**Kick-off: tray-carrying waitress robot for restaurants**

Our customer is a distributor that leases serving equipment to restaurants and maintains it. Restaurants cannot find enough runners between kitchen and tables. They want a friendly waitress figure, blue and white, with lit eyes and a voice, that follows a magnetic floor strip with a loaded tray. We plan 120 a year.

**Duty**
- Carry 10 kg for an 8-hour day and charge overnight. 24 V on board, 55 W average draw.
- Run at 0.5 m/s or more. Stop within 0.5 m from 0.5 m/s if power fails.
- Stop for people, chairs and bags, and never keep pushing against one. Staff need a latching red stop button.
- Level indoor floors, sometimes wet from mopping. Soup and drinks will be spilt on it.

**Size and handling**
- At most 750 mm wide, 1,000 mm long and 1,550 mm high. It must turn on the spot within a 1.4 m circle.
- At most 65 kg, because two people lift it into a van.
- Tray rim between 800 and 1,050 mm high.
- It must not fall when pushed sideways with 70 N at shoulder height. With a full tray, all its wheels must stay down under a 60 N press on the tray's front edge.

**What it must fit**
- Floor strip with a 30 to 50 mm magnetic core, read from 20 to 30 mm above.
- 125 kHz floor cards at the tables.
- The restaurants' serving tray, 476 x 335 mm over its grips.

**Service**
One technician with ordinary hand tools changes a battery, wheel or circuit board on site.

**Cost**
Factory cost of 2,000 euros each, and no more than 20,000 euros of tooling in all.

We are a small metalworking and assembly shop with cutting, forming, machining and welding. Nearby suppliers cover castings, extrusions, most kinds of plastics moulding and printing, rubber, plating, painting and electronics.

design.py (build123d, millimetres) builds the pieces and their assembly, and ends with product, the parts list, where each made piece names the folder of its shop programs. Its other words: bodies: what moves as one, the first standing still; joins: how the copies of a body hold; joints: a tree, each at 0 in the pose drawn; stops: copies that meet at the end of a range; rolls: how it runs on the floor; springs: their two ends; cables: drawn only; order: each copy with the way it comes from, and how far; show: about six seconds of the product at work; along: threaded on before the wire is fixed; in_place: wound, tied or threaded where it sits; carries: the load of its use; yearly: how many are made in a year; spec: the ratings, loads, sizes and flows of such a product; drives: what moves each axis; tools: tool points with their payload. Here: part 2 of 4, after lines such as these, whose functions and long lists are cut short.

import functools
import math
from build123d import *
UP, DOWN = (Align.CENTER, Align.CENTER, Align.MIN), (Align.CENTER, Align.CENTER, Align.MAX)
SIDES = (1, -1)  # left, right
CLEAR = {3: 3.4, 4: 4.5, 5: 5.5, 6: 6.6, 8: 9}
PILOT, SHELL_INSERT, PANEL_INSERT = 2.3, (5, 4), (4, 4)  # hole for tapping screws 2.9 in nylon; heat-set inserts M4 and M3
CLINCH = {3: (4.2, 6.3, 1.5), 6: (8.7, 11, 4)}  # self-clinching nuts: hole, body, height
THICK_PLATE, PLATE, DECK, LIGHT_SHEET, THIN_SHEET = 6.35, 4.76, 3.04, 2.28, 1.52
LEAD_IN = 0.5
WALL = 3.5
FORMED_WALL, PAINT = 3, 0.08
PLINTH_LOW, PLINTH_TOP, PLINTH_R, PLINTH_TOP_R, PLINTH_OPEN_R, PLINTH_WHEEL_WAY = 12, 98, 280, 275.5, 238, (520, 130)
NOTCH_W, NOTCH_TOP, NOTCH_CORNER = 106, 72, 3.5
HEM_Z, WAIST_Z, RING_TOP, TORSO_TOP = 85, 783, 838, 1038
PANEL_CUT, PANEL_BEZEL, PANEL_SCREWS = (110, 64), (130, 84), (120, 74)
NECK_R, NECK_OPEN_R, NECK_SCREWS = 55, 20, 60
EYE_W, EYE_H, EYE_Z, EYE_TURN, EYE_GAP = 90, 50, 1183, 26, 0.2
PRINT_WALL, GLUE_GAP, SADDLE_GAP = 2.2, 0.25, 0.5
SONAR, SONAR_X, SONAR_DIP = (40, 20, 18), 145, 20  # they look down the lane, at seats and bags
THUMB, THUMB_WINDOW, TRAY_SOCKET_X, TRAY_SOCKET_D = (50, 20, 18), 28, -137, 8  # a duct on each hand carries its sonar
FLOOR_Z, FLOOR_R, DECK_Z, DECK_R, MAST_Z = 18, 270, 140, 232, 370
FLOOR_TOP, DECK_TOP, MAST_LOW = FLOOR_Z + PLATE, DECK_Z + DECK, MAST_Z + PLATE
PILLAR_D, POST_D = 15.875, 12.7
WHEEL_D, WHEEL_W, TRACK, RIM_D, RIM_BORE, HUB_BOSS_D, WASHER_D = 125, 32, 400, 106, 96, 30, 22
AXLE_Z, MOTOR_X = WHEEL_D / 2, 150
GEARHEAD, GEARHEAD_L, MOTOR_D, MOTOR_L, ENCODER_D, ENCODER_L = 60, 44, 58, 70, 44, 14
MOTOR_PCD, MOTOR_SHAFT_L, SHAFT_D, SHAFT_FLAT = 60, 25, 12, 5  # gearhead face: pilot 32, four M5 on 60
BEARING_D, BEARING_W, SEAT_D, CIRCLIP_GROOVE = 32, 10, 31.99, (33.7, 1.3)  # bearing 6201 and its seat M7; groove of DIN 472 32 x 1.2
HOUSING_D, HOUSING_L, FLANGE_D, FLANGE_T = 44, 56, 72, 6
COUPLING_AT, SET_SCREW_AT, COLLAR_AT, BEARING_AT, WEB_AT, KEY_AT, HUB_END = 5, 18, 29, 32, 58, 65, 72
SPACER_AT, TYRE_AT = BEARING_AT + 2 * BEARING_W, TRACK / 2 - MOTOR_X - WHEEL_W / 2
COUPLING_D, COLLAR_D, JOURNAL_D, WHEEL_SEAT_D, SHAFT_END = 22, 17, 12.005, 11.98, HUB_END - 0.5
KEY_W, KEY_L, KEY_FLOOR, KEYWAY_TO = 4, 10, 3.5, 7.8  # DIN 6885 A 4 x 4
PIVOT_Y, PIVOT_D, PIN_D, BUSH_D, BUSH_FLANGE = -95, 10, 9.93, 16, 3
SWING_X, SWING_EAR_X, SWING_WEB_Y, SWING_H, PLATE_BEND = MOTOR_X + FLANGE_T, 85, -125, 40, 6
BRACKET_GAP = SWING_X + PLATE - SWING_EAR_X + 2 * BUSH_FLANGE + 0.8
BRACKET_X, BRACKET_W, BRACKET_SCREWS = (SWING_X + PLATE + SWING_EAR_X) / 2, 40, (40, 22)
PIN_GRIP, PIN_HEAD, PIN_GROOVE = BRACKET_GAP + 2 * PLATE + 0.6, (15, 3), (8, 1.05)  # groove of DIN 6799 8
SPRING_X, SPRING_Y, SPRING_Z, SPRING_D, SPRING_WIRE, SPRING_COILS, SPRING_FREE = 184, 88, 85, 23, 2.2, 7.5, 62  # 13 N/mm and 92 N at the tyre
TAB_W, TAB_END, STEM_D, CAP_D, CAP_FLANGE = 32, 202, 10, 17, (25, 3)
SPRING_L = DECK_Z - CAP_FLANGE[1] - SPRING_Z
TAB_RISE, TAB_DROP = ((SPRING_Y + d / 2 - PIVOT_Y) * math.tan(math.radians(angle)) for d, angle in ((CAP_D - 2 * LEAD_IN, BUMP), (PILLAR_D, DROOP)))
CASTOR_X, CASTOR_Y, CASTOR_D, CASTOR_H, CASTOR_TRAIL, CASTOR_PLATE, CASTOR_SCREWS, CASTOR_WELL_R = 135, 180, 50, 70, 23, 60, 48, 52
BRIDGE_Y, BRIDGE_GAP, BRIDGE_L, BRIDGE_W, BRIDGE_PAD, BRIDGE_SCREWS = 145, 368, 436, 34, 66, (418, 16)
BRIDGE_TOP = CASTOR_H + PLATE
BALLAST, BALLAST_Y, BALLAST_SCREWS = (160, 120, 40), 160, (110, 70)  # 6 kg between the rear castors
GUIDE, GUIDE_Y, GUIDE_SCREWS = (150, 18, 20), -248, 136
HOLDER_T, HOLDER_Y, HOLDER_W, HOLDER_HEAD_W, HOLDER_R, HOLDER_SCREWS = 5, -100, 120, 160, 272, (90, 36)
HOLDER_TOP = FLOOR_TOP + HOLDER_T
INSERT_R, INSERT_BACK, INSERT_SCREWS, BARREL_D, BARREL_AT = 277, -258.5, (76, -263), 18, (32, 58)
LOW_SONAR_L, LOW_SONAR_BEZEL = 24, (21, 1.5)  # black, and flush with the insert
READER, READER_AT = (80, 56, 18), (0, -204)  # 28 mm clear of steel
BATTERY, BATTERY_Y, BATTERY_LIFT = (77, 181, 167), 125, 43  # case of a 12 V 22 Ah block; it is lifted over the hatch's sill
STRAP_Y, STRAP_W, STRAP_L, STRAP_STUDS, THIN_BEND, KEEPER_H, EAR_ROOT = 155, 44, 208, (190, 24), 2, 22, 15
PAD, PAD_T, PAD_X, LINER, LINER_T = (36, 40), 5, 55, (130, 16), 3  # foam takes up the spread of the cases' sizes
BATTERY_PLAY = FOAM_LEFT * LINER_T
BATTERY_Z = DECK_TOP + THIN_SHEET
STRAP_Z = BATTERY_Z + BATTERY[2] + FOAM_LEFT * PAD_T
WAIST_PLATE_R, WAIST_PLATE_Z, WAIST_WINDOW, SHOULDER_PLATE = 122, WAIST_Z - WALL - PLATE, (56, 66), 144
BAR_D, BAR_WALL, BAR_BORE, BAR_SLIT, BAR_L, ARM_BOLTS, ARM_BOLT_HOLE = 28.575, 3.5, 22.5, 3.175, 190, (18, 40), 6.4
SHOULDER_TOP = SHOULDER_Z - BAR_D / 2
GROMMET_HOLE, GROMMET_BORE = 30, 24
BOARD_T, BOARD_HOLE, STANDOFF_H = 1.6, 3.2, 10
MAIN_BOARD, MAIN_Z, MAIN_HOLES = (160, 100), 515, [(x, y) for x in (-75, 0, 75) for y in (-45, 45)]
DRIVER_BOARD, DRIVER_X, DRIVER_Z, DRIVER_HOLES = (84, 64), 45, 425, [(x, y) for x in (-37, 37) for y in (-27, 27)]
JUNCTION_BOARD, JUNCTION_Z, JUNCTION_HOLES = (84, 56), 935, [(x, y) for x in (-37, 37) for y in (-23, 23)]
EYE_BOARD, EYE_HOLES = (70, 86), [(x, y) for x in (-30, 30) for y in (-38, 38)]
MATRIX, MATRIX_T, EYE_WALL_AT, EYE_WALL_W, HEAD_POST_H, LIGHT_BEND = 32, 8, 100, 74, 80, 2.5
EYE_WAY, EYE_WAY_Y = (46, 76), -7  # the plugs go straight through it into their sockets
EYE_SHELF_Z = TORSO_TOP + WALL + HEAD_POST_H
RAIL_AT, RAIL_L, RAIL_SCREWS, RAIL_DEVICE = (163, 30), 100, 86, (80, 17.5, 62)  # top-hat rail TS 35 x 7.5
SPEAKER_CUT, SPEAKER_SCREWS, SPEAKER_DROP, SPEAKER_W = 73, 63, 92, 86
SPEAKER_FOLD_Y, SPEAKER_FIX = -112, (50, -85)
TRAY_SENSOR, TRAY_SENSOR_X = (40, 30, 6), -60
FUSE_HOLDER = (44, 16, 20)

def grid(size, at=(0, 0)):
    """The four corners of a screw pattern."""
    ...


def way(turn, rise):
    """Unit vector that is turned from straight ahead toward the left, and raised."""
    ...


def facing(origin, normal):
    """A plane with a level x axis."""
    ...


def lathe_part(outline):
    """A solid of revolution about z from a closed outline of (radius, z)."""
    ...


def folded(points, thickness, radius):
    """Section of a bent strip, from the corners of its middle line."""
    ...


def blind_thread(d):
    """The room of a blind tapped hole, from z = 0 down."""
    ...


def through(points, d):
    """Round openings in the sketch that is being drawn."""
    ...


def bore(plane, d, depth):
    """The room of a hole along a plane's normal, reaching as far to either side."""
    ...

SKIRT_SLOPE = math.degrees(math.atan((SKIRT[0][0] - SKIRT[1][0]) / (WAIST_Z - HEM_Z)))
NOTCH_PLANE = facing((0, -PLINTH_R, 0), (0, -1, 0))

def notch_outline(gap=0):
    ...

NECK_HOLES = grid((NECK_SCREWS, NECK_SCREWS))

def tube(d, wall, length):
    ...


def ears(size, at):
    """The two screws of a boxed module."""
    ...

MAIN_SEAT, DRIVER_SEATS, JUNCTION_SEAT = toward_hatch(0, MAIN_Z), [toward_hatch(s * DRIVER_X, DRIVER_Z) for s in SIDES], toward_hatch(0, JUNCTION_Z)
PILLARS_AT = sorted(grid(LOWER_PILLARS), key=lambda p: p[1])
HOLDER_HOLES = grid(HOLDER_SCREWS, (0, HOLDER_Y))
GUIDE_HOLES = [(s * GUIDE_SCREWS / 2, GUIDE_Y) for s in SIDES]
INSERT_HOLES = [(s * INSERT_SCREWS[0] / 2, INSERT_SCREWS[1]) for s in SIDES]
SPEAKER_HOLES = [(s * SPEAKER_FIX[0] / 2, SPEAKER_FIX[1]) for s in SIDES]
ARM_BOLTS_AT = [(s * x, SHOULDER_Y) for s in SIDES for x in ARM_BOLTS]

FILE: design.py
def make_shoulder_bar():
    """Reamed after welding, and slit along its back: the arm bolts draw it shut on both arm tubes."""
    with BuildPart() as bar:
        with BuildSketch(Plane.YZ):
            Circle(BAR_D / 2)
            Circle(BAR_BORE / 2, mode=Mode.SUBTRACT)
        extrude(amount=BAR_L / 2, both=True)
        chamfer(bar.edges().filter_by(GeomType.CIRCLE).filter_by(lambda e: e.radius < BAR_BORE / 2 + 1), LEAD_IN)
        Box(BAR_L, BAR_D, BAR_SLIT, align=(Align.CENTER, Align.MIN, Align.CENTER), mode=Mode.SUBTRACT)
        with Locations(*[(x, 0) for x, _ in ARM_BOLTS_AT]):
            Hole(ARM_BOLT_HOLE / 2)
    return bar.part


POSTS = {"lower pillar": (PILLAR_D, DECK_Z - BRIDGE_TOP, 8), "upper pillar": (PILLAR_D, MAST_Z - DECK_TOP, 8),  # diameter, length, thread
         "plinth post": (POST_D, PLINTH_TOP - FORMED_WALL - FLOOR_TOP, 5), "neck post": (POST_D, TORSO_TOP - WALL - SHOULDER_TOP, 5)}


def post(d, length, thread):
    with BuildPart() as piece:
        Cylinder(d / 2, length, align=UP)
        chamfer(piece.edges().filter_by(GeomType.CIRCLE), LEAD_IN)
        with Locations((0, 0, length), Rot(180, 0, 0)):
            add(blind_thread(thread), mode=Mode.SUBTRACT)
    return piece.part


def make_lower_pillar():
    return post(*POSTS["lower pillar"])


def make_upper_pillar():
    return post(*POSTS["upper pillar"])


def make_plinth_post():
    return post(*POSTS["plinth post"])


def make_neck_post():
    return post(*POSTS["neck post"])


def hat(gap, height, length, width, thickness, radius):
    """A strap that stands on two feet, with that much room under it."""
    t, leg = thickness / 2, (gap + thickness) / 2
    with BuildPart() as strap:
        with BuildSketch(Plane.XZ):
            add(folded([(-length / 2, t), (-leg, t), (-leg, height + t), (leg, height + t), (leg, t), (length / 2, t)], thickness, radius))
        extrude(amount=width / 2, both=True)
        fillet([e for e in strap.edges().filter_by(Axis.Z) if abs(e.center().X) > length / 2 - 0.1], 4)
    return strap.part


def make_castor_bridge():
    """Two castors stand under its pads, and two of the deck's pillars on its back; y points to the robot's middle."""
    high, pad_y = CASTOR_H - FLOOR_TOP, BRIDGE_Y - CASTOR_Y
    with BuildPart() as bridge:
        add(hat(BRIDGE_GAP, high, BRIDGE_L, BRIDGE_W, PLATE, PLATE_BEND))
        with BuildSketch(Plane.XY.offset(high)):
            with Locations(*[(s * CASTOR_X, pad_y) for s in SIDES]):
                RectangleRounded(BRIDGE_PAD, BRIDGE_PAD, 6)
        extrude(amount=PLATE)
        fillet([e for e in bridge.edges().filter_by(Axis.Z) if abs(e.center().Y + BRIDGE_W / 2) < 1e-6 and abs(e.center().X) < CASTOR_X + BRIDGE_PAD / 2 + 1], 8)
        with Locations(*[p for s in SIDES for p in grid((CASTOR_SCREWS,) * 2, (s * CASTOR_X, pad_y))]):
            Hole(CLINCH[6][0] / 2)
        with Locations(*[(x, y + BRIDGE_Y) for x, y in PILLARS_AT[:2]]):
            Hole(CLEAR[8] / 2)
        with GridLocations(*BRIDGE_SCREWS, 2, 2):
            Hole(CLEAR[5] / 2)
    return bridge.part


def make_ballast():
    """Keeps the rear castors down; it is screwed on through the floor plate."""
    with BuildPart() as block:
        Box(*BALLAST, align=UP)
        with Locations(*[Location((x, y, 0), (180, 0, 0)) for x, y in grid(BALLAST_SCREWS)]):
            add(blind_thread(5), mode=Mode.SUBTRACT)
    return block.part


def make_battery_strap():
    with BuildPart() as strap:
        add(hat(2 * (BATTERY[0] + BATTERY_PLAY), STRAP_Z - BATTERY_Z, STRAP_L, STRAP_W, THIN_SHEET, THIN_BEND))
        with GridLocations(*STRAP_STUDS, 2, 2):
            Hole(CLEAR[5] / 2)
        with Locations(*ears(FUSE_HOLDER, (0, 0))):
            Hole(3 / 2)  # flush studs: nothing stands out toward the batteries
    return strap.part


def make_battery_tray():
    t, half, end = THIN_SHEET / 2, BATTERY[0] - 5, BATTERY[1] / 2 + BATTERY_PLAY + THIN_SHEET / 2
    with BuildPart() as tray:
        with BuildSketch(Plane.YZ):
            add(folded([(-end, KEEPER_H), (-end, t), (end, t), (end, KEEPER_H)], THIN_SHEET, THIN_BEND))
        extrude(amount=half, both=True)
        with BuildSketch():
            with Locations((0, STRAP_Y - BATTERY_Y)):
                RectangleRounded(STRAP_L, STRAP_W, 4)
                add(through(grid(STRAP_STUDS), CLEAR[5]), mode=Mode.SUBTRACT)
        extrude(amount=THIN_SHEET)
        roots = [e for e in tray.edges().filter_by(Axis.Z) if abs(abs(e.center().X) - half) < 1e-6 and abs(e.center().Y - STRAP_Y + BATTERY_Y) < STRAP_W / 2 + 1]
        fillet(roots, EAR_ROOT)
    return tray.part


def make_battery_pad():
    with BuildPart() as pad:
        with BuildSketch():
            RectangleRounded(*PAD, 3)
        extrude(amount=PAD_T)
    return pad.part


def make_battery_liner():
    with BuildPart() as liner:
        with BuildSketch():
            RectangleRounded(*LINER, 3)
        extrude(amount=LINER_T)
    return liner.part


def make_sensor_holder():
    """A plastic tongue between the front castors, which lets the fields of the strip and the cards through."""
    with BuildPart() as holder:
        with BuildSketch():
            with Locations((0, HOLDER_Y + HOLDER_SCREWS[1])):
                RectangleRounded(HOLDER_W, HOLDER_R, 8, align=(Align.CENTER, Align.MAX))
            with Locations((0, -CASTOR_Y)):
                Rectangle(HOLDER_HEAD_W, HOLDER_R, align=(Align.CENTER, Align.MAX))
            Circle(HOLDER_R, mode=Mode.INTERSECT)
            for points, d in ((HOLDER_HOLES, CLEAR[4]), (INSERT_HOLES, CLEAR[3]), (GUIDE_HOLES + ears(READER, READER_AT), 3)):
                add(through(points, d), mode=Mode.SUBTRACT)
        extrude(amount=HOLDER_T)
    return holder.part


BARREL_PLANE = facing((BARREL_AT[0], 3 - INSERT_R, BARREL_AT[1]), (0, -1, 0))
LOW_SONAR_SEAT = facing((0, LOW_SONAR_BEZEL[1] - INSERT_R, BARREL_AT[1]), (0, -1, 0))


def make_plinth_insert():
    """The black front in the plinth's notch; it carries the low obstacle sensors."""
    low, top, width = PLINTH_LOW + 1, NOTCH_TOP - 1, NOTCH_W - 2
    with BuildPart() as insert:
        with Locations((0, 0, low)):
            Cylinder(INSERT_R, top - low, align=UP)
        with BuildSketch(NOTCH_PLANE):
            add(notch_outline(1))
        extrude(amount=-PLINTH_R - INSERT_BACK, mode=Mode.INTERSECT)
        with BuildPart(mode=Mode.SUBTRACT):
            Cylinder(INSERT_R - 2.5, top - 2.5, align=UP)
            with Locations(*[(s * width / 2, INSERT_BACK, HOLDER_TOP) for s in SIDES]):
                Box(5, 60, top, align=UP, mode=Mode.SUBTRACT)
            with Locations(*[(x, y - 6, HOLDER_TOP) for x, y in INSERT_HOLES]):
                Box(9, 21, 12, align=UP, mode=Mode.SUBTRACT)
            add([bore(BARREL_PLANE, BARREL_D + 5, 20), bore(LOW_SONAR_SEAT, LOW_SONAR_BEZEL[0] + 3, 20)], mode=Mode.SUBTRACT)
        add([bore(LOW_SONAR_SEAT, BARREL_D + 2 * GLUE_GAP, LOW_SONAR_L), Solid.make_cylinder(LOW_SONAR_BEZEL[0] / 2 + GLUE_GAP, 5, LOW_SONAR_SEAT)], mode=Mode.SUBTRACT)
        add([bore(BARREL_PLANE, BARREL_D - 4, 10), Solid.make_cylinder(BARREL_D / 2 + GLUE_GAP, 20, BARREL_PLANE.offset(-22))], mode=Mode.SUBTRACT)
        with Locations(*[(x, y, HOLDER_TOP) for x, y in INSERT_HOLES]):
            Cylinder(PILOT / 2, 9, align=UP, mode=Mode.SUBTRACT)
    return insert.part


SPEAKER_PLANE = facing(Vector(0, SPEAKER_FOLD_Y, WAIST_PLATE_Z - LIGHT_SHEET / 2) + way(0, SKIRT_SLOPE - 90) * SPEAKER_DROP, way(0, SKIRT_SLOPE)).offset(LIGHT_SHEET / 2)


def make_speaker_bracket():
    z = WAIST_PLATE_Z - LIGHT_SHEET / 2
    end = Vector(0, SPEAKER_FOLD_Y, z) + way(0, SKIRT_SLOPE - 90) * (SPEAKER_DROP + SPEAKER_W / 2)
    with BuildPart() as bracket:
        with BuildSketch(Plane.YZ):
            add(folded([(SPEAKER_FIX[1] + 10, z), (SPEAKER_FOLD_Y, z), (end.Y, end.Z)], LIGHT_SHEET, LIGHT_BEND))
        extrude(amount=SPEAKER_W / 2, both=True)
        with BuildSketch(SPEAKER_PLANE):
            Circle(SPEAKER_CUT / 2)
            add(through(grid((SPEAKER_SCREWS, SPEAKER_SCREWS)), CLINCH[3][0]))
        extrude(amount=-LIGHT_SHEET, mode=Mode.SUBTRACT)
        add([bore(Plane((x, y, z)), CLEAR[4], 3) for x, y in SPEAKER_HOLES], mode=Mode.SUBTRACT)
    return bracket.part


EYE_WALLS = [facing(way(s * EYE_TURN, 0) * EYE_WALL_AT + Vector(0, 0, EYE_Z), way(s * EYE_TURN, 0)) for s in SIDES]


def make_eye_bracket():
    """A shelf on the head posts, with a wall turned up behind each eye."""
    t, z = LIGHT_SHEET, EYE_SHELF_Z + LIGHT_SHEET / 2
    with BuildPart() as bracket:
        with BuildSketch(Plane.XY.offset(EYE_SHELF_Z)):
            RectangleRounded(NECK_SCREWS + 22, NECK_SCREWS + 22, 8)
        extrude(amount=t)
        for side, wall in zip(SIDES, EYE_WALLS):
            with BuildSketch(Plane((0, 0, 0), x_dir=wall.z_dir, z_dir=-wall.x_dir)):
                add(folded([(10, z), (EYE_WALL_AT - t / 2, z), (EYE_WALL_AT - t / 2, EYE_Z + EYE_BOARD[1] / 2)], t, LIGHT_BEND))
            extrude(amount=EYE_WALL_W / 2, both=True)
            with BuildSketch(wall):
                with Locations((0, EYE_WAY_Y)):
                    RectangleRounded(*EYE_WAY, 4)
                add(through(EYE_HOLES, CLINCH[3][0]))
            extrude(amount=-t, mode=Mode.SUBTRACT)
        with BuildSketch(Plane.XY.offset(EYE_SHELF_Z)):
            Circle(NECK_OPEN_R)
            add(through(NECK_HOLES, CLEAR[5]))
        extrude(amount=t, mode=Mode.SUBTRACT)
    return bracket.part


# ---------------------------------------------------------------- drive modules; z is the axle, x points down
MOTOR_HOLES = grid((MOTOR_PCD / math.sqrt(2),) * 2)
GROOVES_AT = (BEARING_AT - CIRCLIP_GROOVE[1], SPACER_AT)
C = LEAD_IN
HOUSING_OUTSIDE = [(HOUSING_D / 2 - C, HOUSING_L), (HOUSING_D / 2, HOUSING_L - C), (HOUSING_D / 2, FLANGE_T), (FLANGE_D / 2 - C, FLANGE_T), (FLANGE_D / 2, FLANGE_T - C), (FLANGE_D / 2, 0)]
HOUSING_INSIDE = [(SEAT_D / 2 + C, HOUSING_L), (SEAT_D / 2, HOUSING_L - C), (SEAT_D / 2, C), (SEAT_D / 2 + C, 0)]
SHAFT_OUTSIDE = [(WHEEL_SEAT_D / 2 - C, SHAFT_END), (WHEEL_SEAT_D / 2, SHAFT_END - C), (WHEEL_SEAT_D / 2, SPACER_AT + 0.5), (JOURNAL_D / 2, SPACER_AT), (JOURNAL_D / 2, BEARING_AT),
                 (COLLAR_D / 2, BEARING_AT), (COLLAR_D / 2, COLLAR_AT), (COUPLING_D / 2 - C, COLLAR_AT), (COUPLING_D / 2, COLLAR_AT - C), (COUPLING_D / 2, COUPLING_AT)]
SHAFT_SOCKET = [(SHAFT_D / 2 + 0.01 + C, COUPLING_AT), (SHAFT_D / 2 + 0.01, COUPLING_AT + C), (SHAFT_D / 2 + 0.01, MOTOR_SHAFT_L + 1)]
HUB_OUTSIDE = [(HUB_BOSS_D / 2 - C, HUB_END), (HUB_BOSS_D / 2, HUB_END - C), (HUB_BOSS_D / 2, TYRE_AT + WHEEL_W), (RIM_D / 2 - 1, TYRE_AT + WHEEL_W),
               (RIM_D / 2, TYRE_AT + WHEEL_W - 1), (RIM_D / 2, TYRE_AT)]
HUB_INSIDE = [(RIM_BORE / 2 + C, TYRE_AT), (RIM_BORE / 2, TYRE_AT + C), (RIM_BORE / 2, WEB_AT), (SHAFT_D / 2 + C, WEB_AT), (SHAFT_D / 2, WEB_AT + C), (SHAFT_D / 2, HUB_END)]
SPACER_OUTSIDE = [(COLLAR_D / 2 - 0.3, WEB_AT), (COLLAR_D / 2, WEB_AT - 0.3), (COLLAR_D / 2, SPACER_AT)]
SPACER_BORE, CAP_BORE = 12.2, 10.2
PIN_OUTSIDE = [(PIN_D / 2 - 1, PIN_GRIP + 5), (PIN_D / 2, PIN_GRIP + 4), (PIN_D / 2, 0), (PIN_HEAD[0] / 2, 0), (PIN_HEAD[0] / 2, -PIN_HEAD[1])]
SPRING_POST_L, DROOP_STOP = DECK_Z - FLOOR_TOP, SPRING_Z - PLATE - TAB_DROP - FLOOR_TOP
SPRING_POST_OUTSIDE = [(STEM_D / 2 - C, SPRING_POST_L), (STEM_D / 2, SPRING_POST_L - C), (STEM_D / 2, DROOP_STOP), (PILLAR_D / 2, DROOP_STOP), (PILLAR_D / 2, 0)]
CAP_L = DECK_Z - SPRING_Z - TAB_RISE
CAP_OUTSIDE = [(CAP_D / 2 - C, CAP_L), (CAP_D / 2, CAP_L - C), (CAP_D / 2, CAP_FLANGE[1]), (CAP_FLANGE[0] / 2, CAP_FLANGE[1]), (CAP_FLANGE[0] / 2, 0)]


def with_core(outside, radius=0):
    """Closes an outside profile along the axis or a plain bore."""
    return [*outside, (radius, outside[-1][1]), (radius, outside[0][1])]


def make_bearing_housing():
    with BuildPart() as housing:
        add(lathe_part(HOUSING_OUTSIDE + HOUSING_INSIDE[::-1]))
        with Locations(*[(0, 0, z) for z in GROOVES_AT]):
            Cylinder(CIRCLIP_GROOVE[0] / 2, CIRCLIP_GROOVE[1], align=UP, mode=Mode.SUBTRACT)
        with Locations(*MOTOR_HOLES):
            Hole(CLEAR[5] / 2)
        add(bore(Plane((HOUSING_D / 2, 0, SET_SCREW_AT), z_dir=(1, 0, 0)), 6, 10), mode=Mode.SUBTRACT)  # a key reaches the set screw from below
    return housing.part


def make_wheel_shaft():
    with BuildPart() as shaft:
        add(lathe_part([(0, SHAFT_END), *SHAFT_OUTSIDE, *SHAFT_SOCKET, (0, SHAFT_SOCKET[-1][1])]))
        with Locations((0, 0, SHAFT_END)):
            add(blind_thread(5), mode=Mode.SUBTRACT)
        with BuildSketch(Plane((KEY_FLOOR, 0, KEY_AT), x_dir=(0, 0, 1), z_dir=(1, 0, 0))):
            SlotOverall(KEY_L, KEY_W)
        extrude(amount=KEY_W, mode=Mode.SUBTRACT)
        add(bore(Plane((COUPLING_D / 2, 0, SET_SCREW_AT), z_dir=(1, 0, 0)), 5, 8), mode=Mode.SUBTRACT)
    return shaft.part


def make_wheel_spacer():
    return lathe_part(with_core(SPACER_OUTSIDE, SPACER_BORE / 2))


def make_wheel_hub():
    with BuildPart() as hub:
        add(lathe_part(HUB_OUTSIDE + HUB_INSIDE))
        Box(KEYWAY_TO, KEY_W, HUB_END, align=(Align.MIN, Align.CENTER, Align.MIN), mode=Mode.SUBTRACT)
    return hub.part


def make_wheel_washer():
    return tube(WASHER_D, (WASHER_D - CLEAR[5]) / 2, DECK)


def make_tyre():
    with BuildPart() as tyre:
        add(tube(WHEEL_D, (WHEEL_D - RIM_D) / 2 - 0.02, WHEEL_W))
        fillet([e for e in tyre.edges().filter_by(GeomType.CIRCLE) if e.radius > RIM_D / 2 + 1], 5)
    return tyre.part


def make_pivot_pin():
    with BuildPart() as pin:
        add(lathe_part(with_core(PIN_OUTSIDE)))
        with Locations((0, 0, PIN_GRIP)):
            add(tube(PIVOT_D + 2, (PIVOT_D + 2 - PIN_GROOVE[0]) / 2, PIN_GROOVE[1]), mode=Mode.SUBTRACT)
    return pin.part


def make_spring_post():
    """Guides the spring; its shoulder stops the wheel's drop."""
    with BuildPart() as piece:
        add(lathe_part(with_core(SPRING_POST_OUTSIDE)))
        with Locations((0, 0, SPRING_POST_L), Rot(180, 0, 0)):
            add(blind_thread(5), mode=Mode.SUBTRACT)
    return piece.part


def make_spring_cap():
    """Seats the spring under the deck; its end stops the wheel's rise."""
    return lathe_part(with_core(CAP_OUTSIDE, CAP_BORE / 2))


def make_spring():
    return tube(SPRING_D, SPRING_WIRE, SPRING_L)


@functools.cache
def make_left_swing_arm():
    """x and y as in the robot, z from the axle."""
    t, seat = PLATE, SPRING_Z - AXLE_Z
    side_x, ear_x, web_y = SWING_X + t / 2, SWING_EAR_X + t / 2, SWING_WEB_Y + t / 2
    with BuildPart() as arm:
        with BuildSketch():
            add(folded([(ear_x, PIVOT_Y), (ear_x, web_y), (side_x, web_y), (side_x, 0)], t, PLATE_BEND))
        extrude(amount=SWING_H / 2, both=True)
        with BuildSketch(Plane.YZ.offset(SWING_EAR_X)):
            with Locations((PIVOT_Y, 0)):
                Circle(SWING_H / 2)
            with Locations((PIVOT_Y, 0)):
                Rectangle(SWING_H, SWING_H, align=(Align.MIN, Align.CENTER), mode=Mode.INTERSECT)
        extrude(amount=t)
        with BuildSketch(Plane.YZ.offset(SWING_X)):
            Circle(FLANGE_D / 2 + 2)
            Polygon((0, -SWING_H / 2 - 4), (SPRING_Y + TAB_W / 2, -SWING_H / 2), (SPRING_Y + TAB_W / 2, 6), (SPRING_Y - TAB_W / 2, 6), (0, SWING_H / 2), align=None)
        extrude(amount=t)
        with BuildSketch(Plane.XZ.offset(-SPRING_Y)):
            add(folded([(side_x, 0), (side_x, seat - t / 2), (TAB_END, seat - t / 2)], t, PLATE_BEND))
        extrude(amount=TAB_W / 2, both=True)
        with BuildSketch(Plane.YZ):
            Circle(HOUSING_D / 2 + 0.15)
            add(through(MOTOR_HOLES, CLEAR[5]))
            add(through([(PIVOT_Y, 0)], BUSH_D))
        extrude(amount=SWING_X + t, mode=Mode.SUBTRACT)
        with BuildSketch(Plane.XY.offset(seat)):
            with Locations((SPRING_X, SPRING_Y)):
                SlotOverall(STEM_D + 5, STEM_D + 2, rotation=90)
        extrude(amount=-t, mode=Mode.SUBTRACT)
        seats = arm.edges().filter_by(GeomType.CIRCLE).filter_by(lambda e: abs(e.radius - BUSH_D / 2) < 1e-6).sort_by(Axis.X)
        chamfer([seats[0], seats[-1]], LEAD_IN)
    return arm.part


def make_right_swing_arm():
    with BuildPart() as arm:
        add(make_left_swing_arm())
        mirror(about=Plane.YZ, mode=Mode.REPLACE)
    return arm.part


def make_pivot_bracket():
    t, ear, high = PLATE, (BRACKET_GAP + PLATE) / 2, AXLE_Z - FLOOR_TOP
    with BuildPart() as bracket:
        with BuildSketch(Plane.XZ):
            add(folded([(-ear, high + 14), (-ear, t / 2), (ear, t / 2), (ear, high + 14)], t, PLATE_BEND))
        extrude(amount=BRACKET_W / 2, both=True)
        fillet(bracket.edges().filter_by(Axis.X).group_by(Axis.Z)[-1], 12)
        add(bore(Plane((0, 0, high), z_dir=(1, 0, 0)), PIVOT_D, ear + t), mode=Mode.SUBTRACT)
        with GridLocations(*BRACKET_SCREWS, 2, 2):
            Hole(CLEAR[4] / 2)
    return bracket.part


# ---------------------------------------------------------------- circuit boards
def board(size, holes):
    with BuildPart() as bare:
        with BuildSketch():
            Rectangle(*size)
            add(through(holes, BOARD_HOLE), mode=Mode.SUBTRACT)
        extrude(amount=BOARD_T)
    return bare.part


def make_main_board():
    return board(MAIN_BOARD, MAIN_HOLES)


def make_driver_board():
    return board(DRIVER_BOARD, DRIVER_HOLES)


def make_junction_board():
    return board(JUNCTION_BOARD, JUNCTION_HOLES)


def make_eye_board():
    return board(EYE_BOARD, EYE_HOLES)


# ---------------------------------------------------------------- standard parts
CAP_HEADS = {5: (8.5, 5, 4), 6: (10, 6, 5)}  # diameter, height, key
BUTTON_HEADS = {3: (5.7, 1.65, 2), 4: (7.6, 2.2, 2.5), 5: (9.5, 2.75, 3), 6: (10.5, 3.3, 4), 8: (14, 4.4, 5)}
PAN_HEADS = {2.9: (5.5, 2.4, 0)}
LOCK_NUTS = {3: (5.5, 2.4, 5.2, 4), 5: (8, 4.7, 7.5, 6.2)}  # across flats, their height, collar, height


@functools.cache
def screw(standard, d, length):
    head_d, head_h, key = {"ISO4762": CAP_HEADS, "ISO7380": BUTTON_HEADS, "TAPPING": PAN_HEADS}[standard][d]
    with BuildPart() as piece:
        Cylinder(head_d / 2, head_h, align=UP)
        fillet(piece.edges().group_by(Axis.Z)[-1], 0.4 if standard == "ISO4762" else 0.8 * head_h)
        with BuildSketch(Plane.XY.offset(head_h)):
            if key:
                RegularPolygon(key / 2, 6, major_radius=False)
            else:
                Rectangle(0.9 * d, 0.25 * d)
                Rectangle(0.25 * d, 0.9 * d)
        extrude(amount=-0.55 * head_h, mode=Mode.SUBTRACT)
        Cylinder(d / 2, length, align=DOWN)
        chamfer(piece.edges().group_by(Axis.Z)[0], 0.12 * d)
    return piece.part


def hexagon(across, height, hole):
    with BuildPart() as piece:
        with BuildSketch():
            RegularPolygon(across / 2, 6, major_radius=False)
            Circle(hole / 2, mode=Mode.SUBTRACT)
        extrude(amount=height)
    return piece.part


def make_set_screw():
    with BuildPart() as piece:
        Cylinder(2.5, 6, align=DOWN)
        chamfer(piece.edges().group_by(Axis.Z)[0], 0.6)
        with BuildSketch():
            RegularPolygon(1.25, 6, major_radius=False)
        extrude(amount=-2, mode=Mode.SUBTRACT)
    return piece.part


def lock_nut(d):
    across, flats_h, collar_d, height = LOCK_NUTS[d]
    with BuildPart() as nut:
        add(hexagon(across, flats_h, d))
        add(tube(collar_d, (collar_d - d) / 2, height))
    return nut.part


def clinch_nut(d):
    hole, body, height = CLINCH[d]
    return lathe_part([(d / 2, -0.9), (hole / 2, -0.9), (hole / 2, 0), (body / 2, 0), (body / 2, height), (d / 2, height)])


def clinch_stud(d, length):
    with BuildPart() as stud:
        Cylinder(d / 2, length, align=UP)
        chamfer(stud.edges().group_by(Axis.Z)[-1], 0.12 * d)
    return stud.part


def standoff(across, height, d, stud):
    with BuildPart() as piece:
        with BuildSketch():
            RegularPolygon(across / 2, 6, major_radius=False)
        extrude(amount=height)
        Cylinder(d / 2, stud, align=DOWN)
        with Locations((0, 0, height)):
            Cylinder(d / 2, 2.3 * d, align=DOWN, mode=Mode.SUBTRACT)
    return piece.part


def insert(d, length):
    with BuildPart() as bush:
        Cylinder((d + 1) / 2, length, align=DOWN)
        Hole(d / 2)
    return bush.part


def make_e_clip():
    with BuildPart() as clip:
        with BuildSketch():
            Circle(8)
            Circle(4, mode=Mode.SUBTRACT)
            Rectangle(10, 6.8, align=(Align.MIN, Align.CENTER), mode=Mode.SUBTRACT)
        extrude(amount=1)
    return clip.part


def make_circlip():
    with BuildPart() as clip:
        with BuildSketch():
            Circle(CIRCLIP_GROOVE[0] / 2)
            with Locations((0.7, 0)):
                Circle(14, mode=Mode.SUBTRACT)
            with Locations((14.2, 3.8), (14.2, -3.8)):
                Circle(2)
                Circle(1, mode=Mode.SUBTRACT)
            Rectangle(20, 3.4, align=(Align.MIN, Align.CENTER), mode=Mode.SUBTRACT)
        extrude(amount=1.2)
    return clip.part


def make_key():
    with BuildPart() as key:
        with BuildSketch():
            SlotOverall(KEY_L, KEY_W)
        extrude(amount=KEY_W)
    return key.part


def grommet(panel):
    r, lip = GROMMET_HOLE / 2, GROMMET_HOLE / 2 + 2.5
    return lathe_part([(GROMMET_BORE / 2, -2), (r, -2), (r + 1.5, 0), (r, 0), (r, panel), (lip, panel), (lip, panel + 2), (GROMMET_BORE / 2, panel + 2)])


# ---------------------------------------------------------------- bought units
def make_gearmotor():
    with BuildPart() as case:
        with BuildSketch():
            RectangleRounded(GEARHEAD, GEARHEAD, 8)
        extrude(amount=-GEARHEAD_L)
        Cylinder(MOTOR_D / 2, GEARHEAD_L + MOTOR_L, align=DOWN)
        Cylinder(ENCODER_D / 2, GEARHEAD_L + MOTOR_L + ENCODER_L, align=DOWN)
        Cylinder(BEARING_D / 2 - 0.02, 3, align=UP)  # pilot
        with Locations(*MOTOR_HOLES):
            Cylinder(2.5, 12, align=DOWN, mode=Mode.SUBTRACT)
        Cylinder(SHAFT_D / 2 + 0.05, 24, mode=Mode.SUBTRACT)
    return case.part


def make_gearmotor_shaft():
    with BuildPart() as shaft:
        with Locations((0, 0, -11.9)):
            Cylinder(SHAFT_D / 2, MOTOR_SHAFT_L + 11.9, align=UP)
        chamfer(shaft.edges().group_by(Axis.Z)[-1], LEAD_IN)
        with Locations((SHAFT_FLAT, 0, MOTOR_SHAFT_L)):
            Box(2, SHAFT_D, 17, align=(Align.MIN, Align.CENTER, Align.MAX), mode=Mode.SUBTRACT)
    return shaft.part


CASTOR_AXLE = Location((-CASTOR_TRAIL, 0, CASTOR_D / 2 - CASTOR_H), (90, 0, 0))


def make_castor_plate():
    with BuildPart() as plate:
        with BuildSketch():
            RectangleRounded(CASTOR_PLATE, CASTOR_PLATE, 5)
            add(through(grid((CASTOR_SCREWS,) * 2), 6.2), mode=Mode.SUBTRACT)
        extrude(amount=-2)
        add(lathe_part([(0, -2), (14.4, -2), (18.4, -5.9), (4, -5.9), (4, -12.1), (5.8, -12.1), (3.6, -14), (0, -14)]))  # upper race and king pin
    return plate.part


def make_castor_fork():
    axle_z = CASTOR_D / 2 - CASTOR_H
    with BuildPart() as fork:
        with BuildSketch(Plane.YZ):
            with Locations((0, -10 - CASTOR_H)):
                RectangleRounded(29, 2 * CASTOR_H, 5)
                RectangleRounded(25, 2 * CASTOR_H - 4, 3, mode=Mode.SUBTRACT)
        extrude(amount=CASTOR_D, both=True)
        with BuildSketch(Plane.XZ):
            Polygon((20, -10), (-20, -10), (-31, axle_z), (-28, axle_z - 7), (-19, axle_z - 7), (20, -18), align=None)
        extrude(amount=CASTOR_D, both=True, mode=Mode.INTERSECT)
        with Locations((0, 0, -10)):
            Cone(20, 18.4, 4, align=UP)  # lower race
            Cylinder(4.1, 12, mode=Mode.SUBTRACT)
        with Locations(CASTOR_AXLE):
            Cylinder(3, 35)
    return fork.part


def make_castor_wheel():
    with BuildPart() as wheel:
        with Locations(CASTOR_AXLE):
            Cylinder(CASTOR_D / 2, 20)
        fillet(wheel.edges().filter_by(GeomType.CIRCLE), 3.2)
        with Locations(CASTOR_AXLE):
            Cylinder(7.4, 24.6)
            Cylinder(3.1, 30, mode=Mode.SUBTRACT)
    return wheel.part


BATTERY_POLES = [(s * (BATTERY[0] / 2 - 11), BATTERY[1] / 2 - 11, BATTERY[2] - 14) for s in SIDES]  # plus, minus; they face the hatch
POLE_D, POLE_H = 12, 8


def make_battery():
    with BuildPart() as battery:
        with BuildSketch():
            RectangleRounded(*BATTERY[:2], 4)
        extrude(amount=BATTERY[2])
        fillet(battery.edges().group_by(Axis.Z)[0], 2.5)
        with Locations(*BATTERY_POLES):
            Box(24, 24, 14, align=UP, mode=Mode.SUBTRACT)
            Cylinder(POLE_D / 2, POLE_H, align=UP)
    return battery.part


def make_pole_boot():
    grip = POLE_D / 2 - 0.1
    return lathe_part([(grip, 0), (9, 0), (9, 11), (3.5, 16), (3.5, 22), (1.6, 22), (1.6, 13), (grip, POLE_H + 1)])


def make_rail():
    with BuildPart() as rail:
        with BuildSketch(Plane.XZ):
            Polygon((-17.5, 7.5), (-17.5, 6.5), (-13.5, 6.5), (-13.5, 0), (13.5, 0), (13.5, 6.5), (17.5, 6.5), (17.5, 7.5), (12.5, 7.5), (12.5, 1), (-12.5, 1), (-12.5, 7.5), align=None)
        extrude(amount=RAIL_L / 2, both=True)
        with GridLocations(1, RAIL_SCREWS, 1, 2):
            Hole(CLEAR[3] / 2)
    return rail.part


TERMINAL_Z = 44


def rail_device(height):
    """A modular device, one unit wide, with its terminals on both shoulders; two latches snap under the rail's lips."""
    with BuildPart() as device:
        with Locations((0, 0, 3)):
            Box(*RAIL_DEVICE[:2], TERMINAL_Z - 3, align=UP)
            Box(45, RAIL_DEVICE[1], height, align=UP)
        with BuildSketch(Plane.XZ):
            Polygon((-17.5, 7.5), (-17.5, 6.5), (-16.9, 6.5), (-17.5, 3), (17.5, 3), (16.9, 6.5), (17.5, 6.5), (17.5, 7.5), align=None)
            with Locations(*[(s * x, z) for s in SIDES for x, z in ((19.5, 3), (17, 7.5))]):
                Rectangle(1, 16, align=(Align.CENTER, Align.MIN))
        extrude(amount=RAIL_DEVICE[1], both=True, mode=Mode.SUBTRACT)
    return device.part


def module(size):
    """A small box with a screw ear at each end."""
    with BuildPart() as box:
        with BuildSketch():
            RectangleRounded(size[0] + 20, 12, 3)
            add(through(ears(size, (0, 0)), CLEAR[3]), mode=Mode.SUBTRACT)
        extrude(amount=2)
        with BuildSketch():
            RectangleRounded(*size[:2], 3)
        extrude(amount=size[2])
    return box.part


def make_guide_sensor():
    with BuildPart() as sensor:
        Box(*GUIDE, align=UP)
        with GridLocations(GUIDE_SCREWS, 1, 2, 1):
            Hole(CLEAR[3] / 2)
    return sensor.part


def make_infrared_sensor():
    return lathe_part([(0, -2), (BARREL_D / 2, -2), (BARREL_D / 2, -34), (4, -36), (0, -36)])


def make_low_sonar():
    return panel_body(BARREL_D, LOW_SONAR_L, *LOW_SONAR_BEZEL)

def make_sonar():
    with BuildPart() as sonar:
        Box(*SONAR, align=(Align.CENTER, Align.MAX, Align.CENTER))
        fillet(sonar.edges().filter_by(Axis.Z), 2)
        with BuildSketch(facing((0, -SONAR[1], 0), (0, -1, 0))):
            add(through([(s * 9, 0) for s in SIDES], 14))  # sender and receiver
        extrude(amount=-1.5, mode=Mode.SUBTRACT)
    return sonar.part


def make_tray_sensor():
    with BuildPart() as pad:
        Box(*TRAY_SENSOR, align=DOWN)
    return pad.part


def make_tray_socket():
    r = TRAY_SOCKET_D / 2
    return lathe_part([(0, -6), (r, -6), (r, 0), (r + 1.5, 0), (r + 1.5, 8), (r, 8), (r, 1.5), (0, 1.5)])


def make_tray_plug():
    r = TRAY_SOCKET_D / 2
    return lathe_part([(0, 2), (r, 2), (r, 8), (r + 1, 8), (r + 1, 26), (2.5, 34), (0, 34)])


def make_dot_matrix():
    with BuildPart() as matrix:
        Box(MATRIX - 0.2, MATRIX - 0.2, MATRIX_T, align=UP)
        with BuildSketch(Plane.XY.offset(MATRIX_T)):
            with GridLocations(MATRIX / 8, MATRIX / 8, 8, 8):
                Circle(1.5)
        extrude(amount=-0.3, mode=Mode.SUBTRACT)
    return matrix.part


def make_touch_panel():
    with BuildPart() as panel:
        with BuildSketch():
            RectangleRounded(*PANEL_BEZEL, 5)
            add(through(grid(PANEL_SCREWS), 3.2), mode=Mode.SUBTRACT)
        extrude(amount=4)
        with BuildSketch():
            RectangleRounded(PANEL_CUT[0] - 1, PANEL_CUT[1] - 1, 5)
        extrude(amount=-22)
        with Locations((0, 0, 4)):
            Box(95, 54, 1, mode=Mode.SUBTRACT)  # glass
    return panel.part


def panel_body(d, depth, collar_d, collar_h):
    """A threaded body whose collar seats on a panel at z = 0."""
    return lathe_part([(0, -depth), (d / 2, -depth), (d / 2, 0), (collar_d / 2, 0), (collar_d / 2, collar_h - 0.6), (collar_d / 2 - 0.6, collar_h), (0, collar_h)])


# ---------------------------------------------------------------- catalogue units
EMERGENCY_STOP_D = 22  # threaded body in the hole
EMERGENCY_STOP_COLLAR = 29.5  # collar diameter
EMERGENCY_STOP_COLLAR_H = 11  # collar height
EMERGENCY_STOP_HEAD = 40  # mushroom head diameter
EMERGENCY_STOP_HEAD_H = 19  # head height
EMERGENCY_STOP_RISE = 39  # head's top above the panel, without a key
EMERGENCY_STOP_TRAVEL = 5  # travel to the latch
EMERGENCY_STOP_KEY_D = 0  # lock barrel in the head, 0 for twist release
EMERGENCY_STOP_PANEL = 2  # panel thickness that it is drawn for
EMERGENCY_STOP_MAX_PANEL = 5  # thickest panel
EMERGENCY_STOP_NUT = 29  # fixing ring diameter
EMERGENCY_STOP_NUT_H = 6  # fixing ring height
EMERGENCY_STOP_DEEP = 47  # depth behind the panel's front, without solder tabs
EMERGENCY_STOP_BLOCK_W = 10  # width of one contact block
EMERGENCY_STOP_BLOCK_L = 38  # length of the contact blocks
EMERGENCY_STOP_BLOCKS = 1  # contact blocks side by side
EMERGENCY_STOP_SCREW = 5.5  # head of a terminal screw, turned from behind (0: solder tabs)
EMERGENCY_STOP_TERM_W = 0  # solder tab's width (0: screw terminals)
EMERGENCY_STOP_TERM_T = 0  # solder tab's thickness
EMERGENCY_STOP_TERM_L = 0  # solder tab's length


def make_emergency_stop_body():
    with BuildPart() as body:
        Cylinder(EMERGENCY_STOP_COLLAR / 2, EMERGENCY_STOP_COLLAR_H, align=(Align.CENTER, Align.CENTER, Align.MIN))
        fillet(body.edges().group_by(Axis.Z)[-1], 1.2)
        Cylinder(EMERGENCY_STOP_D / 2, EMERGENCY_STOP_MAX_PANEL + EMERGENCY_STOP_NUT_H + 2, rotation=(180, 0, 0), align=(Align.CENTER, Align.CENTER, Align.MIN))
        with Locations((0, 0, EMERGENCY_STOP_COLLAR_H)):
            Cylinder(0.41 * EMERGENCY_STOP_D + 0.15, 2 * EMERGENCY_STOP_TRAVEL + 2, mode=Mode.SUBTRACT)  # the head's stem slides here
    return body.part


def make_emergency_stop_head():
    with BuildPart() as head:
        with Locations((0, 0, EMERGENCY_STOP_RISE - EMERGENCY_STOP_HEAD_H / 2)):
            Cylinder(EMERGENCY_STOP_HEAD / 2, EMERGENCY_STOP_HEAD_H)
        fillet(head.edges().group_by(Axis.Z)[-1], 0.5 * EMERGENCY_STOP_HEAD_H)
        fillet(head.edges().group_by(Axis.Z)[0], 1.5)
        with Locations((0, 0, EMERGENCY_STOP_COLLAR_H - 0.8)):
            Cylinder(0.41 * EMERGENCY_STOP_D, EMERGENCY_STOP_RISE - EMERGENCY_STOP_COLLAR_H - 2, align=(Align.CENTER, Align.CENTER, Align.MIN))
        if EMERGENCY_STOP_KEY_D:
            with Locations((0, 0, EMERGENCY_STOP_RISE - 1)):
                Cylinder(EMERGENCY_STOP_KEY_D / 2, 5, align=(Align.CENTER, Align.CENTER, Align.MIN))
            with Locations((0, 0, EMERGENCY_STOP_RISE + 4)):
                Box(2, 0.55 * EMERGENCY_STOP_KEY_D, 6, mode=Mode.SUBTRACT)  # keyway
        else:
            with BuildSketch(Plane.XY.offset(EMERGENCY_STOP_RISE)):  # arrows that show the way to turn
                for a in (0, 120, 240):
                    SlotArc(CenterArc((0, 0), 0.19 * EMERGENCY_STOP_HEAD, a, 60), 0.035 * EMERGENCY_STOP_HEAD)
                    with Locations(Location((0.19 * EMERGENCY_STOP_HEAD * math.cos(math.radians(a)), 0.19 * EMERGENCY_STOP_HEAD * math.sin(math.radians(a)), 0), (0, 0, a + 30))):
                        RegularPolygon(0.07 * EMERGENCY_STOP_HEAD, 3)
            extrude(amount=-0.7, mode=Mode.SUBTRACT)
    return head.part


def make_emergency_stop_nut():
    with BuildPart() as nut:
        with Locations((0, 0, -EMERGENCY_STOP_PANEL - EMERGENCY_STOP_NUT_H / 2)):
            Cylinder(EMERGENCY_STOP_NUT / 2, EMERGENCY_STOP_NUT_H)
            with PolarLocations(EMERGENCY_STOP_NUT / 2, 12):
                Cylinder(0.05 * EMERGENCY_STOP_NUT, EMERGENCY_STOP_NUT_H, mode=Mode.SUBTRACT)
            Cylinder(EMERGENCY_STOP_D / 2, EMERGENCY_STOP_NUT_H, mode=Mode.SUBTRACT)
    return nut.part


def make_emergency_stop_contacts():
    top = -EMERGENCY_STOP_MAX_PANEL - EMERGENCY_STOP_NUT_H - 2
    with BuildPart() as contacts:
        with Locations((0, 0, top - 3)):
            Box(EMERGENCY_STOP_COLLAR, EMERGENCY_STOP_COLLAR, 6)  # coupling on the body's end
        fillet(contacts.edges().filter_by(Axis.Z), 2)
        with Locations((0, 0, (top - 6 - EMERGENCY_STOP_DEEP) / 2)):
            with GridLocations(EMERGENCY_STOP_BLOCK_W, 0, EMERGENCY_STOP_BLOCKS, 1):
                Box(EMERGENCY_STOP_BLOCK_W - 0.3, EMERGENCY_STOP_BLOCK_L, EMERGENCY_STOP_DEEP + top - 6)
        if EMERGENCY_STOP_SCREW:
            with GridLocations(EMERGENCY_STOP_BLOCK_W, EMERGENCY_STOP_BLOCK_L, EMERGENCY_STOP_BLOCKS, 2):
                with Locations((0, 0, 8 - EMERGENCY_STOP_DEEP)):
                    Box(4.5, 12, 4.5, mode=Mode.SUBTRACT)  # the wire goes in at the block's end
            with GridLocations(EMERGENCY_STOP_BLOCK_W, EMERGENCY_STOP_BLOCK_L - 10, EMERGENCY_STOP_BLOCKS, 2):
                with Locations((0, 0, -EMERGENCY_STOP_DEEP)):
                    Cylinder(EMERGENCY_STOP_SCREW / 2 + 0.5, 6, mode=Mode.SUBTRACT)
                with Locations((0, 0, 2.2 - EMERGENCY_STOP_DEEP)):
                    Cylinder(EMERGENCY_STOP_SCREW / 2, 2.4)  # terminal screw, sunk
                with Locations((0, 0, 1 - EMERGENCY_STOP_DEEP)):
                    Box(EMERGENCY_STOP_SCREW, 1, 1.6, mode=Mode.SUBTRACT)
        else:
            with Locations((0, 0, -EMERGENCY_STOP_DEEP - EMERGENCY_STOP_TERM_L / 2)):
                with GridLocations(EMERGENCY_STOP_BLOCK_W, EMERGENCY_STOP_BLOCK_L - 1.6 * EMERGENCY_STOP_TERM_W, EMERGENCY_STOP_BLOCKS, 2):
                    Box(EMERGENCY_STOP_TERM_W, EMERGENCY_STOP_TERM_T, EMERGENCY_STOP_TERM_L)
    return contacts.part


CIRCULAR_GX_RING = 3  # pins on the circle
CIRCULAR_GX_MID = 0  # pins in the middle, 0 or 1
CIRCULAR_GX_PC = 7.6  # pins' circle
CIRCULAR_GX_PIND = 2  # pin diameter
CIRCULAR_GX_THREAD = 16  # thread, pitch 1 mm
CIRCULAR_GX_FRONT = 11.5  # from the panel's back to the front end
CIRCULAR_GX_FLANGE = 19  # flange diameter
CIRCULAR_GX_FT = 2.5  # flange thickness
CIRCULAR_GX_REAR = 16  # diameter behind the flange
CIRCULAR_GX_BACK = 7.5  # from the panel's back to the insert's end
CIRCULAR_GX_CUP = 4.5  # length of the solder cups
CIRCULAR_GX_L = 23.5  # length overall
CIRCULAR_GX_INSIDE = 13.2  # bore for the plug
CIRCULAR_GX_NUT = 18  # nut across flats
CIRCULAR_GX_NUTT = 2  # nut thickness


def make_circular_gx_shell():
    with BuildPart() as shell:
        with BuildSketch(Plane.XY.offset(-CIRCULAR_GX_BACK)):
            Circle(CIRCULAR_GX_REAR / 2)
        extrude(amount=CIRCULAR_GX_BACK)
        with BuildSketch(Plane.XY.offset(-CIRCULAR_GX_FT)):
            Circle(CIRCULAR_GX_FLANGE / 2)
        extrude(amount=CIRCULAR_GX_FT)
        with BuildSketch():
            Circle(CIRCULAR_GX_THREAD / 2)
        extrude(amount=CIRCULAR_GX_FRONT)
        chamfer(shell.faces().sort_by(Axis.Z)[-1].edges(), 0.4)
        Cylinder(CIRCULAR_GX_INSIDE / 2, 3 * CIRCULAR_GX_L, mode=Mode.SUBTRACT)
        with Locations((0, CIRCULAR_GX_INSIDE / 2, 0)):  # the slot for the plug's key
            Box(2.2, 1.2, CIRCULAR_GX_FRONT + 1, align=(Align.CENTER, Align.CENTER, Align.MIN), mode=Mode.SUBTRACT)
    return shell.part


def make_circular_gx_insert():
    with BuildPart() as insert:
        with Locations((0, 0, -CIRCULAR_GX_BACK)):
            Cylinder(CIRCULAR_GX_INSIDE / 2 - 0.03, CIRCULAR_GX_BACK + 1, align=(Align.CENTER, Align.CENTER, Align.MIN))
        with PolarLocations(CIRCULAR_GX_PC / 2, CIRCULAR_GX_RING, start_angle=90 + 180 / CIRCULAR_GX_RING):
            Cylinder(CIRCULAR_GX_PIND / 2 + 0.03, 3 * CIRCULAR_GX_L, mode=Mode.SUBTRACT)
        if CIRCULAR_GX_MID:
            Cylinder(CIRCULAR_GX_PIND / 2 + 0.03, 3 * CIRCULAR_GX_L, mode=Mode.SUBTRACT)
    return insert.part


def make_circular_gx_pins():
    with BuildPart() as pins:
        with BuildSketch(Plane.XY.offset(-CIRCULAR_GX_BACK - CIRCULAR_GX_CUP)) as ends:
            with PolarLocations(CIRCULAR_GX_PC / 2, CIRCULAR_GX_RING, start_angle=90 + 180 / CIRCULAR_GX_RING):
                Circle(CIRCULAR_GX_PIND / 2)
            if CIRCULAR_GX_MID:
                Circle(CIRCULAR_GX_PIND / 2)
        extrude(amount=CIRCULAR_GX_L - 2)
        chamfer(pins.faces().group_by(Axis.Z)[-1].edges(), 0.2 * CIRCULAR_GX_PIND)
        with BuildSketch(Plane.XY.offset(-CIRCULAR_GX_BACK - CIRCULAR_GX_CUP)):  # hollow ends for the solder
            with PolarLocations(CIRCULAR_GX_PC / 2, CIRCULAR_GX_RING, start_angle=90 + 180 / CIRCULAR_GX_RING):
                Circle(0.32 * CIRCULAR_GX_PIND)
            if CIRCULAR_GX_MID:
                Circle(0.32 * CIRCULAR_GX_PIND)
        extrude(amount=CIRCULAR_GX_CUP - 0.5, mode=Mode.SUBTRACT)
    return pins.part


def make_circular_gx_nut():
    with BuildPart() as nut:
        with BuildSketch(Plane.XY.offset(2)):
            RegularPolygon(CIRCULAR_GX_NUT / 2, 6, major_radius=False)
            Circle(CIRCULAR_GX_THREAD / 2 + 0.04, mode=Mode.SUBTRACT)
        extrude(amount=CIRCULAR_GX_NUTT)
    return nut.part


SPEAKER_FRAME_W = 78  # frame's width, both ways
SPEAKER_FRAME_DEEP = 34  # depth behind the flange
SPEAKER_FRAME_CUT = 73  # cut-out
SPEAKER_FRAME_PITCH = 63  # between the screw holes, both ways
SPEAKER_FRAME_HOLE = 4  # screw hole
SPEAKER_FRAME_TRAY = 20  # basket depth
SPEAKER_FRAME_MAG = 50  # magnet diameter
SPEAKER_FRAME_MAG_T = 8  # magnet thickness
SPEAKER_FRAME_MAG_ID = 22  # magnet's hole
SPEAKER_FRAME_PLATE = 3  # thickness of each steel plate at the magnet


def make_speaker_frame_frame():
    a, b = SPEAKER_FRAME_CUT / 2 - 1.5, min(SPEAKER_FRAME_MAG / 2 + 3, SPEAKER_FRAME_CUT / 2 - 2)
    with BuildPart() as frame:
        with BuildSketch(Plane.XZ):  # 0.8 mm sheet, pressed to a bowl
            with BuildLine():
                Polyline((0, -SPEAKER_FRAME_TRAY), (b, -SPEAKER_FRAME_TRAY), (a + 0.9, 0), (a + 0.9, 0.8), (a, 0.8), (b - 0.9, -SPEAKER_FRAME_TRAY + 0.8), (0, -SPEAKER_FRAME_TRAY + 0.8), close=True)
            make_face()
        revolve(axis=Axis.Z)
        with PolarLocations((a + b) / 2, 4):
            with Locations((0, 0, -SPEAKER_FRAME_TRAY * 0.48)):
                Box(12, SPEAKER_FRAME_CUT * 0.42, SPEAKER_FRAME_TRAY * 0.5, mode=Mode.SUBTRACT)  # windows behind the cone
        with BuildSketch():
            with BuildSketch(mode=Mode.PRIVATE) as rounds:
                Circle(SPEAKER_FRAME_W / 2)
                with GridLocations(SPEAKER_FRAME_PITCH, SPEAKER_FRAME_PITCH, 2, 2):
                    Circle(SPEAKER_FRAME_HOLE)
            make_hull(rounds.sketch.edges())
            Circle(a, mode=Mode.SUBTRACT)
            with GridLocations(SPEAKER_FRAME_PITCH, SPEAKER_FRAME_PITCH, 2, 2):
                Circle(SPEAKER_FRAME_HOLE / 2, mode=Mode.SUBTRACT)
        extrude(amount=0.8)
        with Locations((0, 0, -SPEAKER_FRAME_TRAY), (0, 0, -SPEAKER_FRAME_TRAY - SPEAKER_FRAME_PLATE - SPEAKER_FRAME_MAG_T)):
            Cylinder(SPEAKER_FRAME_MAG / 2 - 1, SPEAKER_FRAME_PLATE, align=(Align.CENTER, Align.CENTER, Align.MAX))
        with Locations((0, 0, -SPEAKER_FRAME_TRAY)):
            Cylinder(SPEAKER_FRAME_MAG_ID / 2 - 2, SPEAKER_FRAME_DEEP - SPEAKER_FRAME_TRAY, align=(Align.CENTER, Align.CENTER, Align.MAX))  # the pole
    return frame.part


def make_speaker_frame_magnet():
    with BuildPart() as magnet:
        with Locations((0, 0, -SPEAKER_FRAME_TRAY - SPEAKER_FRAME_PLATE)):
            Cylinder(SPEAKER_FRAME_MAG / 2, SPEAKER_FRAME_MAG_T, align=(Align.CENTER, Align.CENTER, Align.MAX))
            Cylinder(SPEAKER_FRAME_MAG_ID / 2, SPEAKER_FRAME_MAG_T, align=(Align.CENTER, Align.CENTER, Align.MAX), mode=Mode.SUBTRACT)
        chamfer(magnet.edges().filter_by(GeomType.CIRCLE), 0.5)
    return magnet.part


def make_speaker_frame_cone():
    a, c, low, roll = SPEAKER_FRAME_CUT / 2 - 1.5, SPEAKER_FRAME_MAG_ID / 2 - 1.4, -SPEAKER_FRAME_TRAY + 2.5, 0.08 * SPEAKER_FRAME_W
    with BuildPart() as cone:
        with BuildSketch(Plane.XZ):  # edge, half-round roll, cone and dust cap: one curve drawn twice, 0.4 mm apart
            with BuildLine():
                for z in (0.8, 1.2):
                    Line((a + 1.5, z), (a - 0.5, z))
                    ThreePointArc((a - 0.5, z), (a - 0.5 - roll / 2, z + 0.35 * roll), (a - 0.5 - roll, z))
                    Line((a - 0.5 - roll, z), (c, low + z))
                    ThreePointArc((c, low + z), (c / 2, low + z + 0.26 * c), (0, low + z + 0.35 * c))
                Line((a + 1.5, 0.8), (a + 1.5, 1.2))
                Line((0, low + 0.35 * c + 0.8), (0, low + 0.35 * c + 1.2))
            make_face()
        revolve(axis=Axis.Z)
        with BuildSketch(Plane.XY.offset(0.8)):  # the card ring that holds the edge down
            Circle(SPEAKER_FRAME_W / 2 - 0.5)
            Circle(a + 0.5, mode=Mode.SUBTRACT)
            with GridLocations(SPEAKER_FRAME_PITCH, SPEAKER_FRAME_PITCH, 2, 2):
                Circle(SPEAKER_FRAME_HOLE, mode=Mode.SUBTRACT)
        extrude(amount=1.2)
    return cone.part


def make_speaker_frame_terminals():
    inner = SPEAKER_FRAME_MAG / 2 - 0.9
    long = min(SPEAKER_FRAME_CUT / 2 - 0.8, SPEAKER_FRAME_MAG / 2 + 8) - inner  # so that the tags pass the cut-out
    with BuildPart() as terminals:
        with Locations((0, -inner, -SPEAKER_FRAME_TRAY)):
            Box(10, 2.8, 1, align=(Align.CENTER, Align.MAX, Align.MAX))  # fibre board under the bowl's floor
        with Locations((-3, -inner, -SPEAKER_FRAME_TRAY - 1), (3, -inner, -SPEAKER_FRAME_TRAY - 1)):
            Box(2.4, long, 0.5, align=(Align.CENTER, Align.MAX, Align.MAX))
    return terminals.part


CABLE_TIE_BUNDLE = 19  # diameter of the loom
CABLE_TIE_W = 4.8  # strap width
CABLE_TIE_T = 1.3  # strap thickness
CABLE_TIE_HEAD_L = 8  # head length, along the strap
CABLE_TIE_HEAD_W = 7.9  # width across the head
CABLE_TIE_HEAD_H = 5.6  # head height, outward from the bundle


def make_cable_tie_tie():
    """Drawn tight round the loom; its head rests on a grommet and takes the loom's weight off the plugs."""
    r = CABLE_TIE_BUNDLE / 2
    with BuildPart() as tie:
        with Locations((-r - CABLE_TIE_T / 2, 0, -r - CABLE_TIE_HEAD_H / 2)):
            Box(CABLE_TIE_HEAD_L, CABLE_TIE_HEAD_W, CABLE_TIE_HEAD_H)
            fillet(tie.edges().filter_by(Axis.Z), CABLE_TIE_HEAD_L / 5)
            fillet(tie.faces().sort_by(Axis.Z)[0].edges(), CABLE_TIE_T / 3)
            Box(CABLE_TIE_T * 2, CABLE_TIE_W + 0.6, CABLE_TIE_HEAD_H, mode=Mode.SUBTRACT)  # the slot for the tail
            Box(CABLE_TIE_T, CABLE_TIE_W, CABLE_TIE_HEAD_H)  # the tail, cut flush
        with BuildSketch(Plane.XZ):  # the strap leaves the head sideways and comes back down into it
            Circle(r + CABLE_TIE_T)
            with Locations((-(r + CABLE_TIE_T) / 2, -(r + CABLE_TIE_T) / 2)):
                Rectangle(r + CABLE_TIE_T, r + CABLE_TIE_T)
            Circle(r, mode=Mode.SUBTRACT)
            with Locations((-r / 2, -r / 2)):
                Rectangle(r, r, mode=Mode.SUBTRACT)
        extrude(amount=CABLE_TIE_W / 2, both=True)
    return tie.part


SINTERED_BUSH_FLANGED_BORE = 10  # shaft diameter
SINTERED_BUSH_FLANGED_OD = 16.04  # outside diameter, 16 s7
SINTERED_BUSH_FLANGED_L = 8  # length in all, flange included
SINTERED_BUSH_FLANGED_FLANGE = 22  # flange diameter
SINTERED_BUSH_FLANGED_T = 3  # flange thickness
SINTERED_BUSH_FLANGED_CH = 0.4  # chamfers


def make_sintered_bush_flanged_bush():
    with BuildPart() as bush:
        with Locations((0, 0, SINTERED_BUSH_FLANGED_T - SINTERED_BUSH_FLANGED_L)):
            Cylinder(SINTERED_BUSH_FLANGED_OD / 2, SINTERED_BUSH_FLANGED_L, align=(Align.CENTER, Align.CENTER, Align.MIN))
        Cylinder(SINTERED_BUSH_FLANGED_FLANGE / 2, SINTERED_BUSH_FLANGED_T, align=(Align.CENTER, Align.CENTER, Align.MIN))
        Cylinder(SINTERED_BUSH_FLANGED_BORE / 2, 3 * SINTERED_BUSH_FLANGED_L, mode=Mode.SUBTRACT)
        rims = bush.edges().filter_by(GeomType.CIRCLE).group_by(Axis.Z)
        chamfer(rims[0] + rims[-1], SINTERED_BUSH_FLANGED_CH)
    return bush.part


# ---------------------------------------------------------------- places
def axle(side, station=0):
    return Plane((side * (MOTOR_X + station), 0, AXLE_Z), x_dir=(0, 0, -1), z_dir=(side, 0, 0)).location


def pivot(side, x, out=1):
    return Plane((side * x, PIVOT_Y, AXLE_Z), x_dir=(0, 0, -1), z_dir=(side * out, 0, 0)).location


def above(points, z):
    return [Pos(x, y, z) for x, y in points]


def below(points, z):
    return [Pos(x, y, z) * Rot(180, 0, 0) for x, y in points]


def on_plane(plane, points, z=0):
    return [plane.location * Pos(x, y, z) for x, y in points]


MAIN_PLANE, JUNCTION_PLANE, *DRIVER_PLANES = (seat.offset(STANDOFF_H) for seat in (MAIN_SEAT, JUNCTION_SEAT, *DRIVER_SEATS))
